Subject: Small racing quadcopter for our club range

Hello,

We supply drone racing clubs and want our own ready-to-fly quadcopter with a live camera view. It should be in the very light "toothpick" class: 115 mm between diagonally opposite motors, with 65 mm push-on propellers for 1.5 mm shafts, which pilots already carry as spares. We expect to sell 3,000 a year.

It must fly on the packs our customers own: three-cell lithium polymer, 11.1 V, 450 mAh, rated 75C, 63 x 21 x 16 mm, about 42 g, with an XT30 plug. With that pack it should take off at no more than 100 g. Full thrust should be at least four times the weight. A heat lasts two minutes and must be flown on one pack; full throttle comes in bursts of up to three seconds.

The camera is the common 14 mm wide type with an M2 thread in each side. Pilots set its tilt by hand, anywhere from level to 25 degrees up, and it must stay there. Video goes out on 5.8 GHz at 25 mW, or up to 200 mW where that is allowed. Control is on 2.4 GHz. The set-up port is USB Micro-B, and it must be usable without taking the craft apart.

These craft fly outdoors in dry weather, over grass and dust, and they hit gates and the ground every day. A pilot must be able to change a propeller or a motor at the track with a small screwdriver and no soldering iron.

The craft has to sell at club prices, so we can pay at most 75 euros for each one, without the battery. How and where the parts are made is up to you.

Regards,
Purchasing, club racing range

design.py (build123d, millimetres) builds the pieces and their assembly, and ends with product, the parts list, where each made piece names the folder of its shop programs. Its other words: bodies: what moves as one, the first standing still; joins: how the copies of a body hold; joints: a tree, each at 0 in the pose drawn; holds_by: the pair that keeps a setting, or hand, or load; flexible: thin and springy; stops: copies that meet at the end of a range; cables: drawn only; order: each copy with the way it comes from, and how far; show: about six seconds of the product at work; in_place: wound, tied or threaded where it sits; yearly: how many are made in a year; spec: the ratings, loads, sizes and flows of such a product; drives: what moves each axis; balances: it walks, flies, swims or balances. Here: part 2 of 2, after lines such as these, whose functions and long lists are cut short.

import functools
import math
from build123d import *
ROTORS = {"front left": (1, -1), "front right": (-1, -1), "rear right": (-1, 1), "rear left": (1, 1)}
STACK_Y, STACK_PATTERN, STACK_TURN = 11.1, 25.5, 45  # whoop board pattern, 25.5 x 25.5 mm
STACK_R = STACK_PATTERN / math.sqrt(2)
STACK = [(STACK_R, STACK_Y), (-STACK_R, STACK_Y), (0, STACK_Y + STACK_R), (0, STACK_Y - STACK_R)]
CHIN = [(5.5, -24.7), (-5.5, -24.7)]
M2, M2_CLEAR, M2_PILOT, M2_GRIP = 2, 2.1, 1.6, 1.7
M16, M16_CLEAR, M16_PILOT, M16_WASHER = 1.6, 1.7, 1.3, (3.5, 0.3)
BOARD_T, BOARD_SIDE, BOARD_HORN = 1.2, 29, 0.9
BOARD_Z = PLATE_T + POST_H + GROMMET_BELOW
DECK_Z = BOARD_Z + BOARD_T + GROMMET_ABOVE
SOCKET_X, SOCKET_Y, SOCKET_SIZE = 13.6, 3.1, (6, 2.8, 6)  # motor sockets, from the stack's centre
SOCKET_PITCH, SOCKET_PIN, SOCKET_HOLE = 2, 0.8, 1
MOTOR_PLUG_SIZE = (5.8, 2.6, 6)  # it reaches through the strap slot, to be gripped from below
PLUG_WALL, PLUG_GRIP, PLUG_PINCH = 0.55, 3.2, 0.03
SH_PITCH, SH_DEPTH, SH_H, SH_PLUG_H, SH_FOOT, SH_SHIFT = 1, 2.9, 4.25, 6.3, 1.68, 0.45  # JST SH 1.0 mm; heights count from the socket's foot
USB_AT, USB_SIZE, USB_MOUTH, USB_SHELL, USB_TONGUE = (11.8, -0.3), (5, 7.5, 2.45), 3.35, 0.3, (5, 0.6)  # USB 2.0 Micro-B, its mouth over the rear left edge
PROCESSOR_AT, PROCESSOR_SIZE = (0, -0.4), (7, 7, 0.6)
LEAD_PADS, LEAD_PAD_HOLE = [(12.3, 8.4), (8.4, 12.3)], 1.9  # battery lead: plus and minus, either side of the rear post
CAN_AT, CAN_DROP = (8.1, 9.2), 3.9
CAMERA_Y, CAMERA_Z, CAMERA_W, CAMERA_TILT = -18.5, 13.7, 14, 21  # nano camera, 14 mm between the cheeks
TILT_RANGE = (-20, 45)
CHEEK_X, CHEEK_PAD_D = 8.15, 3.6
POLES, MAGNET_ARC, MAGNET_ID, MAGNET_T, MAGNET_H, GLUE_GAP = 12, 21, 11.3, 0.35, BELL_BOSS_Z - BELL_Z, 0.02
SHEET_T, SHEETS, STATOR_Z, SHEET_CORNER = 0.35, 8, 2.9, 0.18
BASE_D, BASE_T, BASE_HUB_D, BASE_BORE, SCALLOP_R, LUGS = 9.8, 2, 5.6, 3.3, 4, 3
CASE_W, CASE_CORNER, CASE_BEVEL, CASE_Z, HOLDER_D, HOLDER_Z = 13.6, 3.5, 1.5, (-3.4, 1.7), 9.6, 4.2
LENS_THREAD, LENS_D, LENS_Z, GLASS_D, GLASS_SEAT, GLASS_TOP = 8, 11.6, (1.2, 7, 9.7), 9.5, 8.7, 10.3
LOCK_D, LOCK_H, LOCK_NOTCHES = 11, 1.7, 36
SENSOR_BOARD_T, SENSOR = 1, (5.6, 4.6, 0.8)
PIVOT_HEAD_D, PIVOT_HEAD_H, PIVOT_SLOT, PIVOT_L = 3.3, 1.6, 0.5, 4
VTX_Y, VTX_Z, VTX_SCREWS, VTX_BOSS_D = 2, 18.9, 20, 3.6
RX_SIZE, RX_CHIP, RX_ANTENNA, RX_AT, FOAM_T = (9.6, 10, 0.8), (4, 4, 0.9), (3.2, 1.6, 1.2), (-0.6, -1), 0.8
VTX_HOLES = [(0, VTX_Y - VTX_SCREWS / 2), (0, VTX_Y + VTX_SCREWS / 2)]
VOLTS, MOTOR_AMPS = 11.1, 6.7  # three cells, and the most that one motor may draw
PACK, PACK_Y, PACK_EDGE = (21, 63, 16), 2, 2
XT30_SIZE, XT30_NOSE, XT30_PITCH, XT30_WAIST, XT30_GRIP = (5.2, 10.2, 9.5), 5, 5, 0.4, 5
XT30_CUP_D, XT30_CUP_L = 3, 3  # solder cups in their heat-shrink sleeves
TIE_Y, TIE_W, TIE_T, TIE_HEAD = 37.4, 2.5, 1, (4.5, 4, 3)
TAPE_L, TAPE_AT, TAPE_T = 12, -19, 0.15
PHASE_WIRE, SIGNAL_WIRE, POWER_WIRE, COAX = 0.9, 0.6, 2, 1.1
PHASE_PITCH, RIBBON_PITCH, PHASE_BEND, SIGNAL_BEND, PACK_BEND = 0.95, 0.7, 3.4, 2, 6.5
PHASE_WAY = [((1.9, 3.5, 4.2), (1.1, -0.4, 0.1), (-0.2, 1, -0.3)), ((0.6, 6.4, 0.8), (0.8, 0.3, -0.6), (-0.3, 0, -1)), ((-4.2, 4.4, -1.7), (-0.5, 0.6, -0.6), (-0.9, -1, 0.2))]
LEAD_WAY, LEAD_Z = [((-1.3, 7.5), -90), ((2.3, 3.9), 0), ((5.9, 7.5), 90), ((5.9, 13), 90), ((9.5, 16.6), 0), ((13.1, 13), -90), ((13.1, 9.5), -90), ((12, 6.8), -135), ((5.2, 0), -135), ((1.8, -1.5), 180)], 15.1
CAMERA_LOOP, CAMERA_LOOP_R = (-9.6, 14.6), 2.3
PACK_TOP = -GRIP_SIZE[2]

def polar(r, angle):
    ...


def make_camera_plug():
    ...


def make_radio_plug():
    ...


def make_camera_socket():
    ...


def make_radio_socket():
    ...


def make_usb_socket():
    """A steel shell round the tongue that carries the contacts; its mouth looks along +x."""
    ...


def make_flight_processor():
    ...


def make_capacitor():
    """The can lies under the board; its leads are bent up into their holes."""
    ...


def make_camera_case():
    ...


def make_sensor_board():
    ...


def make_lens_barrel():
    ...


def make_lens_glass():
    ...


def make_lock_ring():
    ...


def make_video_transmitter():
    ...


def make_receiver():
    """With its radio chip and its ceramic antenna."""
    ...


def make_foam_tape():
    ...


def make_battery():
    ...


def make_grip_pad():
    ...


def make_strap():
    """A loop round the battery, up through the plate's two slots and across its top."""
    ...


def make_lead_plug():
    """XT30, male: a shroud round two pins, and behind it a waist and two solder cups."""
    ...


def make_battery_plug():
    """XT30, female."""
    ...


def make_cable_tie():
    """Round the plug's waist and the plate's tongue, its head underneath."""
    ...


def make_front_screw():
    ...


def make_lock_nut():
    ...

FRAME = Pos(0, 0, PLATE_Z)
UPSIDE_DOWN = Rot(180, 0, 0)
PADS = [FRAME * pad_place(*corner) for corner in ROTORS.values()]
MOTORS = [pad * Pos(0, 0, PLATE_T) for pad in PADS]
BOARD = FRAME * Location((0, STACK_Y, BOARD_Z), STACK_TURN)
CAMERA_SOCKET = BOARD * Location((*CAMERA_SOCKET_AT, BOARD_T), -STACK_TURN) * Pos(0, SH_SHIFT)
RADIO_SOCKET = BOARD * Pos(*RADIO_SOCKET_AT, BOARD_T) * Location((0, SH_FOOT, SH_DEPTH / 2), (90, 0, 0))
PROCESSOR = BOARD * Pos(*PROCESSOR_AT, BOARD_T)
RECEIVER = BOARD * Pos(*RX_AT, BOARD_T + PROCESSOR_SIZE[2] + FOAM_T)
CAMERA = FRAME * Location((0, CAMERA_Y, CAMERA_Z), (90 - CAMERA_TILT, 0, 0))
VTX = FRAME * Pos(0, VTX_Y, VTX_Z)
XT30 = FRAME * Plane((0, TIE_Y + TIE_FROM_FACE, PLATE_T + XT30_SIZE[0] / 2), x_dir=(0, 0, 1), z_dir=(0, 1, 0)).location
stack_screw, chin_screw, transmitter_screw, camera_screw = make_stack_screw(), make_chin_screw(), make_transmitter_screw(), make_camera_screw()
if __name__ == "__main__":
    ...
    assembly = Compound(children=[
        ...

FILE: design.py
        CAMERA_SOCKET * make_camera_socket(),  # Camera socket-1
        CAMERA_SOCKET * make_camera_plug(),  # Camera plug-1
        RADIO_SOCKET * make_radio_socket(),  # Radio socket-1
        RADIO_SOCKET * make_radio_plug(),  # Radio plug-1
        BOARD * Pos(*USB_AT, BOARD_T) * make_usb_socket(),  # USB socket-1
        PROCESSOR * make_flight_processor(),  # Flight processor-1
        BOARD * Location(CAN_AT, STACK_TURN) * make_capacitor(),  # Capacitor-1
        *[FRAME * Pos(x, y) * UPSIDE_DOWN * stack_screw for x, y in STACK[:3]],  # Stack screw
        FRAME * Pos(*STACK[3]) * UPSIDE_DOWN * make_front_screw(),  # Front screw-1
        FRAME * Pos(*STACK[3], DECK_Z) * make_lock_nut(),  # Lock nut-1
        *[FRAME * Pos(x, y) * UPSIDE_DOWN * chin_screw for x, y in CHIN],  # Chin screw
        CAMERA * make_camera_case(),  # Camera case-1
        CAMERA * Pos(0, 0, CASE_Z[0]) * make_sensor_board(),  # Sensor board-1
        CAMERA * make_lens_barrel(),  # Lens barrel-1
        CAMERA * make_lens_glass(),  # Lens glass-1
        CAMERA * Pos(0, 0, HOLDER_Z) * make_lock_ring(),  # Lock ring-1
        *[CAMERA * Location((side * CHEEK_X, 0, 0), (0, side * 90, 90)) * camera_screw for side in (1, -1)],  # Camera screw
        VTX * make_video_transmitter(),  # Video transmitter-1
        *[FRAME * Pos(x, y, VTX_Z) * UPSIDE_DOWN * transmitter_screw for x, y in VTX_HOLES],  # Transmitter screw
        PROCESSOR * Pos(0, 0, PROCESSOR_SIZE[2]) * make_foam_tape(),  # Foam tape-1
        RECEIVER * make_receiver(),  # Receiver-1
        FRAME * Pos(0, PACK_Y, PACK_TOP) * make_grip_pad(),  # Grip pad-1
        FRAME * Pos(0, PACK_Y, PACK_TOP) * make_battery(),  # Battery-1
        FRAME * Pos(0, STACK_Y) * make_strap(),  # Strap-1
        XT30 * make_lead_plug(),  # Lead plug-1
        XT30 * make_battery_plug(),  # Battery plug-1
        FRAME * Pos(0, TIE_Y) * make_cable_tie(),  # Cable tie-1
    ])


# ======== Wiring

UP, DOWN = (0, 0, 1), (0, 0, -1)


def spot(place, at, way, body="frame"):
    """A point of a cable and its direction there, both given in the axes of a place."""
    point = (place * Pos(*at)).position
    way = ((place * Pos(Vector(at) + Vector(way))).position - point).normalized()
    return [body, [round(v, 3) for v in point], [round(v, 3) for v in way]]


def cable(d, colour, *through):
    return {"d": d, "finish": f"{colour} rubber", "through": list(through)}


def phase_wire(k, n):
    """Wire n (-1, 0, 1) of motor k: down through the pad's rear waist, under the arm, and by a loop of slack up into its plug."""
    (sx, sy), pad = list(ROTORS.values())[k], PADS[k]
    m, lying = -sy * n, -PHASE_WIRE / 2 - 0.05
    pin, foot = STACK_Y + sy * (SOCKET_Y - n * SOCKET_PITCH), BOARD_Z - SOCKET_SIZE[2] - MOTOR_PLUG_SIZE[2]
    way = [(Vector(at) + m * Vector(step), heading) for at, step, heading in PHASE_WAY]
    way += [((TAPE_AT + end * TAPE_L / 2, m * PHASE_PITCH, lying), (-1, 0, 0)) for end in (1, -1)]
    points = [spot(pad, (u, sx * v, z), (du, sx * dv, dz)) for (u, v, z), (du, dv, dz) in way]
    if sy < 0:
        points += [spot(FRAME, (sx * (SOCKET_X + 1.6 + n * PHASE_PITCH), y, lying), (0, 1, 0)) for y in (-17, -6)]
    points += [spot(FRAME, (sx * (SOCKET_X + 0.4 + n * 1.1), pin + sy * PHASE_BEND, foot - PHASE_BEND), (0, -sy, 0)), spot(FRAME, (sx * SOCKET_X, pin, foot), UP)]
    return cable(PHASE_WIRE, "black", *points)


def camera_wire(n, colour):
    """From the transmitter through one coil of slack, which lets the camera tilt, to the sensor board. It stays in the canopy."""
    (y, z), r = CAMERA_LOOP, CAMERA_LOOP_R
    coil = [spot(FRAME, (x + n * RIBBON_PITCH, y - r * math.sin(a), z - r * math.cos(a)), (lean, -math.cos(a), math.sin(a)))
            for x, a, lean in ((3.4, -math.pi / 2, 0), (3.4, 0, 0), (3.9, math.pi / 2, 0.3), (5.1, math.pi, 0.3), (5.7, 1.5 * math.pi, 0), (5.7, 2 * math.pi, 0))]
    return cable(SIGNAL_WIRE, colour, spot(VTX, (3.4 + n * 0.9, y + r - VTX_Y, 0), DOWN), *coil,
                 spot(CAMERA, (5.4 + n * RIBBON_PITCH, 0, CASE_Z[0] - SENSOR_BOARD_T), UP, "camera"))


def canopy_wire(n, colour):
    """The canopy's only lead, from its plug to the transmitter: long enough to lay the canopy beside the board."""
    across, r = n * RIBBON_PITCH, SIGNAL_BEND
    over = [((n * SH_PITCH, 0, 0), UP), ((n * 0.85, -r, r), (0, -1, 0)), ((across, -2 * r, 0), DOWN), ((across, -3 * r, -r), (0, -1, 0))]
    return cable(SIGNAL_WIRE, colour, *[spot(CAMERA_SOCKET * Pos(0, 0, SH_PLUG_H), at, way) for at, way in over],
                 *[spot(FRAME * Location((*at, LEAD_Z), heading), (0, across, 0), (1, 0, 0)) for at, heading in LEAD_WAY],
                 spot(VTX, (-1.5, -3.5 - n * 0.9, 0), UP))


def radio_wire(n, colour):
    """From its plug in a half turn onto the receiver's pads."""
    start = (RADIO_SOCKET * Pos(n * SH_PITCH, 0, SH_PLUG_H)).position
    u, v, z = (RECEIVER.inverse() * Pos(start)).position
    r, edge, lying = 3.6 - n * SH_PITCH, -RX_SIZE[1] / 2, RX_SIZE[2] + SIGNAL_WIRE / 2
    return cable(SIGNAL_WIRE, colour, spot(RECEIVER, (u, v, z), (0, -1, 0)), spot(RECEIVER, (u, edge, z + 0.3), (0, -1, 0.2)), spot(RECEIVER, (u + r, edge - r, lying), (1, 0, 0)),
                 spot(RECEIVER, (u + 2 * r, edge, lying), (0, 1, 0)), spot(RECEIVER, (u + 2 * r, edge + 1.2, lying), (0, 1, 0)))


def antenna():
    """The transmitter's lies under the canopy's right side, out of the propellers' reach."""
    return cable(COAX, "black", spot(VTX, (-3.2, 9, 0), (-0.5, 0, -1)), spot(FRAME, (-8, 12, 15.8), (-1, 0, 0)), spot(FRAME, (-12, 8, 15.8), (0, -1, 0)),
                 spot(FRAME, (-7.5, 1.5, 15.8), (1, -1, 0)), spot(FRAME, (-5, -6, 15.8), (0, -1, 0)))


def power_wires(pole, colour):
    """One pole from the pack round to its plug, and from the tied half of the XT30 past the rear post up to its pad on the board."""
    side, r, back = 1 - 2 * pole, PACK_BEND, XT30_GRIP
    pin, pad = side * XT30_PITCH / 2, Pos((BOARD * Pos(*LEAD_PADS[pole])).position)
    pack_end = PACK_Y + PACK[1] / 2 - XT30.position.Y
    return [cable(POWER_WIRE, colour, *[spot(XT30, (-2 * r, pin, z), UP) for z in (pack_end, back)], spot(XT30, (-r, pin, back + r), (1, 0, 0)), spot(XT30, (0, pin, back), DOWN)),
            cable(POWER_WIRE, colour, spot(XT30, (0, pin, -XT30_SIZE[2] - XT30_CUP_L), (0, side * 0.22, -1)), spot(pad, (side * 0.35, 2.5, -3.6), (0, -0.8, 0.6)), spot(pad, (0, 0, 0), (-side * 0.15, -0.25, 1)))]


def copies(name, count, group=0):
    return [f"{name}-{group * count + k}" for k in range(1, count + 1)]


def rotor_copies(k):
    return [f"{name}-{k + 1}" for name in ("Bell", "Flux ring", "Shaft", "Thrust washer", "Shaft clip")] + copies("Magnet", POLES, k) + copies("Bearing inner ring", 2, k) + [propeller_copy(k)]


def propeller_copy(k):
    return f"Propeller {('CW', 'CCW')[k % 2]}-{k // 2 + 1}"


def motor_joins(k):
    n, sheets = k + 1, copies("Lamination", SHEETS, k)
    return [[f"Flux ring-{n}", f"Bell-{n}", "press"], [f"Shaft-{n}", f"Bell-{n}", "press"],  # both are pressed home over retaining compound
            [propeller_copy(k), f"Shaft-{n}", "press"], [f"Shaft clip-{n}", f"Shaft-{n}", "snap"],
            *[[c, f"Flux ring-{n}", "glue"] for c in copies("Magnet", POLES, k)],
            *[[upper, lower, "glue"] for lower, upper in zip(sheets, sheets[1:])],  # stacked on a mandrel with a flat and baked, which sets their bonding varnish
            *[[c, f"Motor base-{n}", "glue"] for c in sheets + copies("Bearing outer ring", 2, k)],
            *[[c, f"Shaft-{n}", "press"] for c in copies("Bearing inner ring", 2, k)],  # a close slide fit, and their balls hold them in the outer rings
            [f"Stator coat-{n}", sheets[-1], "glue"], [f"Winding-{n}", f"Stator coat-{n}", "tie"],
            [f"Wire tape-{n}", "Plate-1", "glue"], [f"Motor socket-{n}", "Control board-1", "solder"],
            [f"Motor plug-{n}", f"Motor socket-{n}", "press"]]  # held by its sprung contacts


def put(names, way=None, travel=20):
    names = [names] if isinstance(names, str) else names
    return {"put": names, "from": list(way), "travel": travel} if way else {"put": names}


def motor_steps(k):
    n, sheets = k + 1, copies("Lamination", SHEETS, k)
    outer, inner = copies("Bearing outer ring", 2, k), copies("Bearing inner ring", 2, k)
    return [
        {"group": f"stator {n}", "steps": [put(sheets[0]), *[put(c, UP, 5) for c in sheets[1:]],
                                           {"put": [f"Stator coat-{n}"], "in_place": "poured"}, {"put": [f"Winding-{n}"], "in_place": "wound"}]},
        {"group": f"rotor {n}", "steps": [put(f"Bell-{n}"), put(f"Flux ring-{n}", DOWN, 8), put(copies("Magnet", POLES, k), DOWN, 8), put(f"Shaft-{n}", DOWN)]},
        {"group": f"motor {n}", "steps": [put(f"Motor base-{n}"), put([outer[0], inner[0]], DOWN, 6), put([outer[1], inner[1]], UP, 6), put(f"@stator {n}", UP, 8),
                                          put(f"@rotor {n}", UP, 12), put(f"Thrust washer-{n}", DOWN, 4), put(f"Shaft clip-{n}", (-1, 0, 0), 8)]},
        put(f"@motor {n}", UP), put(copies("Motor washer", LUGS, k), DOWN, 8), put(copies("Motor screw", LUGS, k), DOWN, 8)]


def self_tapping(d, length):
    """Its own thread in the soft canopy grips it against shaking loose."""
    return {"bought": f"thread-forming pan head screw {d} x {length}", "material": "steel", "finish": "blackened steel",
            "threads": [{"male": True, "d": d, "pitch": -0.3 * d, "from": [0, 0, 0], "to": [0, 0, -length]}]}


def lens_thread(male, low, high):
    """M8 x 0.5 board-lens mount."""
    return [{"male": male, "d": LENS_THREAD, "pitch": 0.5, "from": [0, 0, high], "to": [0, 0, low]}]


NANO_CAMERA = "FPV camera 14 mm, 1/3 inch CMOS, 700 lines, 2.1 mm lens, 5 V 0.6 W"
BEARING = "ball bearing 681XZZ 1.5x4x2"
CAMERA_COPIES = ["Camera case-1", "Sensor board-1", "Lens barrel-1", "Lens glass-1", "Lock ring-1"]
SPINS = (-1, 1, -1, 1)


def spin(left, right, front=0):
    """Degrees that the four rotors have turned, each its own way."""
    return {name: way * ((left if sx > 0 else right) - sy * front) for (name, (sx, sy)), way in zip(ROTORS.items(), SPINS)}


product = {
    "name": "Toothpick FPV racing quadcopter, 115 mm",
    "yearly": 3000,
    "pieces": {
        "Plate": {"folder": "plate", "material": "carbon fibre", "finish": "#26282a plastic"},
        "Canopy": {"folder": "canopy", "material": "TPU", "finish": "#38383a plastic"},
        "Propeller CW": {"folder": "propeller_cw", "material": "PA6", "finish": "#cc9a33 clear plastic"},
        "Propeller CCW": {"folder": "propeller_ccw", "material": "PA6", "finish": "#cc9a33 clear plastic"},
        "Bell": {"folder": "bell", "material": "aluminium 7075-T6", "finish": "#c8485a anodised aluminium"},
        "Flux ring": {"folder": "flux_ring", "material": "mild steel S235", "finish": "nickel"},
        "Shaft": {"folder": "shaft", "material": "stainless steel 420", "finish": "stainless steel"},
        "Motor base": {"folder": "motor_base", "material": "aluminium 6061-T6", "finish": "#c8485a anodised aluminium"},
        "Lamination": {"folder": "lamination", "material": "electrical steel M270-35A", "finish": "steel"},
        "Post": {"folder": "post", "material": "PA6", "finish": "black plastic"},
        "Grommet": {"folder": "grommet", "material": "silicone", "finish": "#e0282e rubber"},
        "Control board": {"folder": "control_board", "material": "FR4", "finish": "black plastic"},
        "Grip pad": {"folder": "grip_pad", "material": "rubber NR", "finish": "light grey rubber"},
        "Winding": {"bought": "enamelled copper wire 0.25 mm, 12 turns a tooth, stator winding of a brushless motor 1103, 6000 rpm/V, 11.1 V", "material": "copper", "finish": "copper", "grams": 0.55},
        "Stator coat": {"bought": "epoxy insulating resin, class F, 0.1 mm thick", "material": "epoxy resin", "finish": "green plastic", "grams": 0.035},
        "Magnet": {"bought": "neodymium arc magnet N52H, 21 degrees, 2.7 x 0.35", "material": "steel", "finish": "nickel", "grams": 0.015},
        "Bearing outer ring": {"bought": BEARING, "material": "steel", "finish": "steel", "grams": 0.1},
        "Bearing inner ring": {"bought": BEARING, "material": "steel", "finish": "steel", "grams": 0.03},
        "Thrust washer": {"bought": "brass shim washer 1.55 x 2.2 x 0.35", "material": "brass", "finish": "brass"},
        "Shaft clip": {"bought": "retaining clip DIN 6799 1.2", "material": "spring steel", "finish": "blackened steel", "flexible": True},
        "Motor screw": {"bought": "ISO7045 M1.6x4", "finish": "blackened steel"},  # with a patch of thread locker
        "Motor washer": {"bought": "plain washer ISO 7092 1.6", "material": "steel", "finish": "blackened steel"},
        "Front screw": {"bought": "ISO7045 M2x16", "finish": "blackened steel"},
        "Lock nut": {"bought": "ISO10511 M2"},
        "Stack screw": {"bought": "ISO7045 M2x18", "finish": "blackened steel"},
        "Chin screw": self_tapping(M2, 6),
        "Transmitter screw": self_tapping(M16, 4),
        "Camera screw": {"bought": "slotted pan head screw M2 x 4 with a locking patch", "material": "steel", "finish": "nickel",
                         "threads": [{"male": True, "d": M2, "pitch": 0.4, "from": [0, 0, 0], "to": [0, 0, -PIVOT_L]}]},
        "Camera case": {"bought": NANO_CAMERA, "material": "ABS", "finish": "black plastic", "grams": 0.9,
                        "threads": [{"male": False, "d": M2, "pitch": 0.4, "from": [side * CAMERA_W / 2, 0, 0], "to": [side * LENS_THREAD / 2, 0, 0]} for side in (1, -1)]
                        + lens_thread(False, CASE_Z[0], HOLDER_Z)},
        "Sensor board": {"bought": NANO_CAMERA, "material": "FR4", "finish": "black plastic", "grams": 0.6},
        "Lens barrel": {"bought": NANO_CAMERA, "material": "aluminium", "finish": "#2c2c2e paint", "grams": 1.1, "threads": lens_thread(True, *LENS_Z[:2])},
        "Lens glass": {"bought": NANO_CAMERA, "material": "glass", "finish": "#77787a plastic", "grams": 0.25},
        "Lock ring": {"bought": NANO_CAMERA, "material": "aluminium", "finish": "black paint", "grams": 0.2, "threads": lens_thread(False, 0, LOCK_H)},
        "Video transmitter": {"bought": "video transmitter 5.8 GHz, 25 to 200 mW with thermal cut-back, 5 V 1.5 W", "material": "FR4", "finish": "green plastic", "grams": 2},
        "Receiver": {"bought": "radio receiver 2.4 GHz with ceramic antenna, 5 V 0.3 W", "material": "FR4", "finish": "blue plastic", "grams": 0.6},
        "Foam tape": {"bought": "double-sided foam tape 0.8 mm", "material": "foam", "finish": "grey foam"},
        "Motor socket": {"bought": "motor socket, 3 poles at 2 mm, keyed, gold-plated 1 mm bullet contacts, 9 A", "material": "PA6", "finish": "black plastic", "grams": 0.2},
        "Motor plug": {"bought": "motor plug, 3 poles at 2 mm, keyed, gold-plated 1 mm bullet contacts, 9 A", "material": "PA6", "finish": "black plastic", "grams": 0.2},
        "Camera socket": {"bought": "JST SH header 1.0 mm, 5 poles, upright", "material": "PA6", "finish": "white plastic", "grams": 0.12},
        "Camera plug": {"bought": "JST SH plug 1.0 mm, 5 poles", "material": "PA6", "finish": "white plastic", "grams": 0.06},
        "Radio socket": {"bought": "JST SH header 1.0 mm, 4 poles, side entry", "material": "PA6", "finish": "white plastic", "grams": 0.1},
        "Radio plug": {"bought": "JST SH plug 1.0 mm, 4 poles", "material": "PA6", "finish": "white plastic", "grams": 0.05},
        "USB socket": {"bought": "USB Micro-B socket, Molex 47346-0001", "material": "stainless steel", "finish": "nickel", "grams": 0.2},
        "Flight processor": {"bought": "microcontroller STM32F411CEU6, 7 x 7, 3.3 V 0.1 W", "material": "epoxy", "finish": "black plastic", "grams": 0.1},
        "Capacitor": {"bought": "electrolytic capacitor 100 uF 25 V, low ESR, 5 x 11", "material": "aluminium", "finish": "black plastic", "grams": 0.45},
        "Lead plug": {"bought": "XT30 plug, male, 30 A", "material": "PA6", "finish": "black plastic", "grams": 0.8},
        "Battery plug": {"bought": "XT30 plug, female, 30 A", "material": "PA6", "finish": "black plastic", "grams": 0.9},
        # Three pouch cells in heat-shrink, charged off the craft through a balance lead that isn't drawn
        "Battery": {"bought": "lithium polymer battery pack 3S 11.1 V 450 mAh 75C", "material": "aluminium", "finish": "#d4d6d8 plastic", "grams": 40},
        "Strap": {"bought": "hook-and-loop battery strap 10 x 115", "material": "fabric", "finish": "black fabric", "grams": 0.6},
        "Cable tie": {"bought": "nylon cable tie 2.5 x 100", "material": "PA6", "finish": "black plastic", "grams": 0.15, "flexible": True},
        "Wire tape": {"bought": "acetate cloth tape", "material": "fabric", "finish": "black fabric", "grams": 0.02},
    },
    "bodies": {
        "frame": ["Plate-1"],
        **{f"{name} rotor": rotor_copies(k) for k, name in enumerate(ROTORS)},
        "camera": CAMERA_COPIES + copies("Camera screw", 2),  # the screws are slackened to set it
    },
    "joins": [
        *[join for k in range(len(ROTORS)) for join in motor_joins(k)],
        *[[f"{name}-1", "Control board-1", "solder"] for name in ("Camera socket", "Radio socket", "USB socket", "Flight processor", "Capacitor")],
        ["Camera plug-1", "Camera socket-1", "press"], ["Radio plug-1", "Radio socket-1", "press"], ["Battery plug-1", "Lead plug-1", "press"],  # held by their sprung contacts
        ["Sensor board-1", "Camera case-1", "glue"], ["Lens glass-1", "Lens barrel-1", "glue"],  # they come fixed in the bought camera
        *[["Canopy-1", c, "press"] for c in copies("Stack screw", 3)],  # its soft bosses grip their threads
        ["Foam tape-1", "Flight processor-1", "glue"], ["Receiver-1", "Foam tape-1", "glue"],
        ["Cable tie-1", "Plate-1", "tie"], ["Cable tie-1", "Lead plug-1", "tie"],
        ["Grip pad-1", "Plate-1", "glue"],
        ["Strap-1", "Plate-1", "tie"], ["Strap-1", "Battery-1", "tie"],  # an open strap, pulled tight and closed on itself by hook and loop
    ],
    "joints": [
        *[{"name": name, "type": "hinge", "on": "frame", "moves": f"{name} rotor", "at": list(motor.position), "axis": [0, 0, 1]} for name, motor in zip(ROTORS, MOTORS)],
        {"name": "camera tilt", "type": "hinge", "on": "frame", "moves": "camera", "at": list(CAMERA.position), "axis": [-1, 0, 0],
         "range": [end - CAMERA_TILT for end in TILT_RANGE], "holds_by": ["Camera screw-1", "Canopy-1"]},
    ],
    "stops": [{"joint": "camera tilt", "at": end - CAMERA_TILT, "between": ["Lens barrel-1", "Canopy-1"]} for end in TILT_RANGE],
    # 6000 rpm/V is 1.6 mN m an ampere. It hovers at 15000 rpm on 1.6 A; the controller's limit of 6.7 A gives 1.1 N a propeller, at 33000 rpm in still air
    "drives": [{"joint": name, "by": [f"Winding-{k + 1}", f"Magnet-{k * POLES + 1}"], "rated": 0.005, "peak": 0.01, "speed": 35000 * 6, "brake": False} for k, name in enumerate(ROTORS)],
    "balances": True,
    # Rails
    #   VBAT  11.1 V (12.6 full), 27 A peak: battery (34 A), XT30 (30 A) tied to the plate, 18 AWG lead; the capacitor lies across it; it also feeds the upper gates' push-pull stages
    #   +5V   1.5 A step-down converter on VBAT: camera 0.12 A, video transmitter 0.3 A, +4V5
    #   +4V5  from +5V or the USB socket, each through a 1 A Schottky diode, so that USB reaches neither the video nor the bridges: receiver 0.06 A, 3.3 V regulator 0.15 A
    #   +3V3  0.5 A regulator on +4V5: flight processor, gyroscope, on-screen display, four motor processors and their current amplifiers
    # Loads
    #   each motor: its own bridge of three P/N pairs (12 A), whose upper gates are driven push-pull, by three 26 AWG wires and a keyed 9 A plug
    #     its processor reads the bridge's own 2 milliohm shunt: it holds 6.7 A for 3 s, then 3.1 A, and shuts off a stalled rotor
    #   video transmitter: +5V, ground, the camera's video, the video with its display, and a control line, by the 5-pole plug; it stays at 25 mW until the craft is armed
    #   camera: +5V, ground and video, from the transmitter's pads
    #   receiver: +4V5, ground and serial both ways, by the 4-pole plug
    # Stop: the radio's arming switch, or loss of its signal, shuts all four bridges; pulling the XT30 isolates the craft
    # A racing pack has no fuse or cut-out, which would drop the craft: the board measures volts and amperes, limits the throttle and warns in the goggles
    "cables": [
        *[phase_wire(k, n) for k in range(len(ROTORS)) for n in (-1, 0, 1)],
        *power_wires(0, "red"), *power_wires(1, "black"),
        *[camera_wire(n - 1, colour) for n, colour in enumerate(("red", "black", "yellow"))],
        *[canopy_wire(n - 2, colour) for n, colour in enumerate(("red", "black", "yellow", "white", "green"))],
        *[radio_wire(n - 1.5, colour) for n, colour in enumerate(("red", "black", "yellow", "white"))],
        antenna(),
    ],
    "order": [
        put("Plate-1"),
        *[step for k in range(len(ROTORS)) for step in motor_steps(k)],
        *[step for k, screw in enumerate([*copies("Stack screw", 3), "Front screw-1"]) for step in (put(f"Post-{k + 1}", UP), put(screw, DOWN))],
        put("Grip pad-1", DOWN),
        {"group": "board", "steps": [
            put("Control board-1"), put(["Camera socket-1", "Radio socket-1", "USB socket-1", "Flight processor-1"], UP), put("Capacitor-1", DOWN),
            *[put(c, DOWN) for c in copies("Motor socket", 4)],
            put("Foam tape-1", UP), put("Receiver-1", UP), {"put": ["Radio plug-1"], "path": [[*polar(PLUG_GRIP + 0.5, STACK_TURN - 90), 0], [0, 0, 10]]},
            *[put(f"Grommet-{k + 1}", (x / STACK_R, (y - STACK_Y) / STACK_R, 0), 8) for k, (x, y) in enumerate(STACK)]]},
        put("@board", UP), put("Lock nut-1", UP),
        put("Lead plug-1", UP), {"put": ["Cable tie-1"], "in_place": "tied"},  # the plug comes on the board's lead
        {"group": "canopy", "steps": [
            put("Canopy-1"), {"put": CAMERA_COPIES, "path": [[0, 9, -3.5], [0, 0, -25]]},
            put("Camera screw-1", (1, 0, 0), 8), put("Camera screw-2", (-1, 0, 0), 8),
            put("Video transmitter-1", DOWN), put(copies("Transmitter screw", 2), DOWN)]},
        put("Camera plug-1", UP), put("@canopy", UP, 30), put(copies("Chin screw", 2), DOWN),  # the canopy lies beside the board while its lead is plugged in
        *[put(c, DOWN) for c in copies("Motor plug", 4)], put(copies("Wire tape", 4), DOWN),
        put([propeller_copy(k) for k in range(len(ROTORS))], UP),
        put("Battery-1", DOWN), {"put": ["Strap-1"], "in_place": "threaded"}, put("Battery plug-1", (0, 1, 0)),
    ],
    "show": [
        {"move": {"camera tilt": -CAMERA_TILT}, "seconds": 0.7},
        {"move": {"camera tilt": 4}, "seconds": 0.7},
        {"move": spin(720, 720), "seconds": 1.6, "steady": True},
        {"move": spin(1980, 1980, -180), "seconds": 1.5, "steady": True},
        {"move": spin(3600, 3240), "seconds": 1.5, "steady": True},
    ],
    "spec": {"grams": 88, "volts": VOLTS, "watts": 300},
}
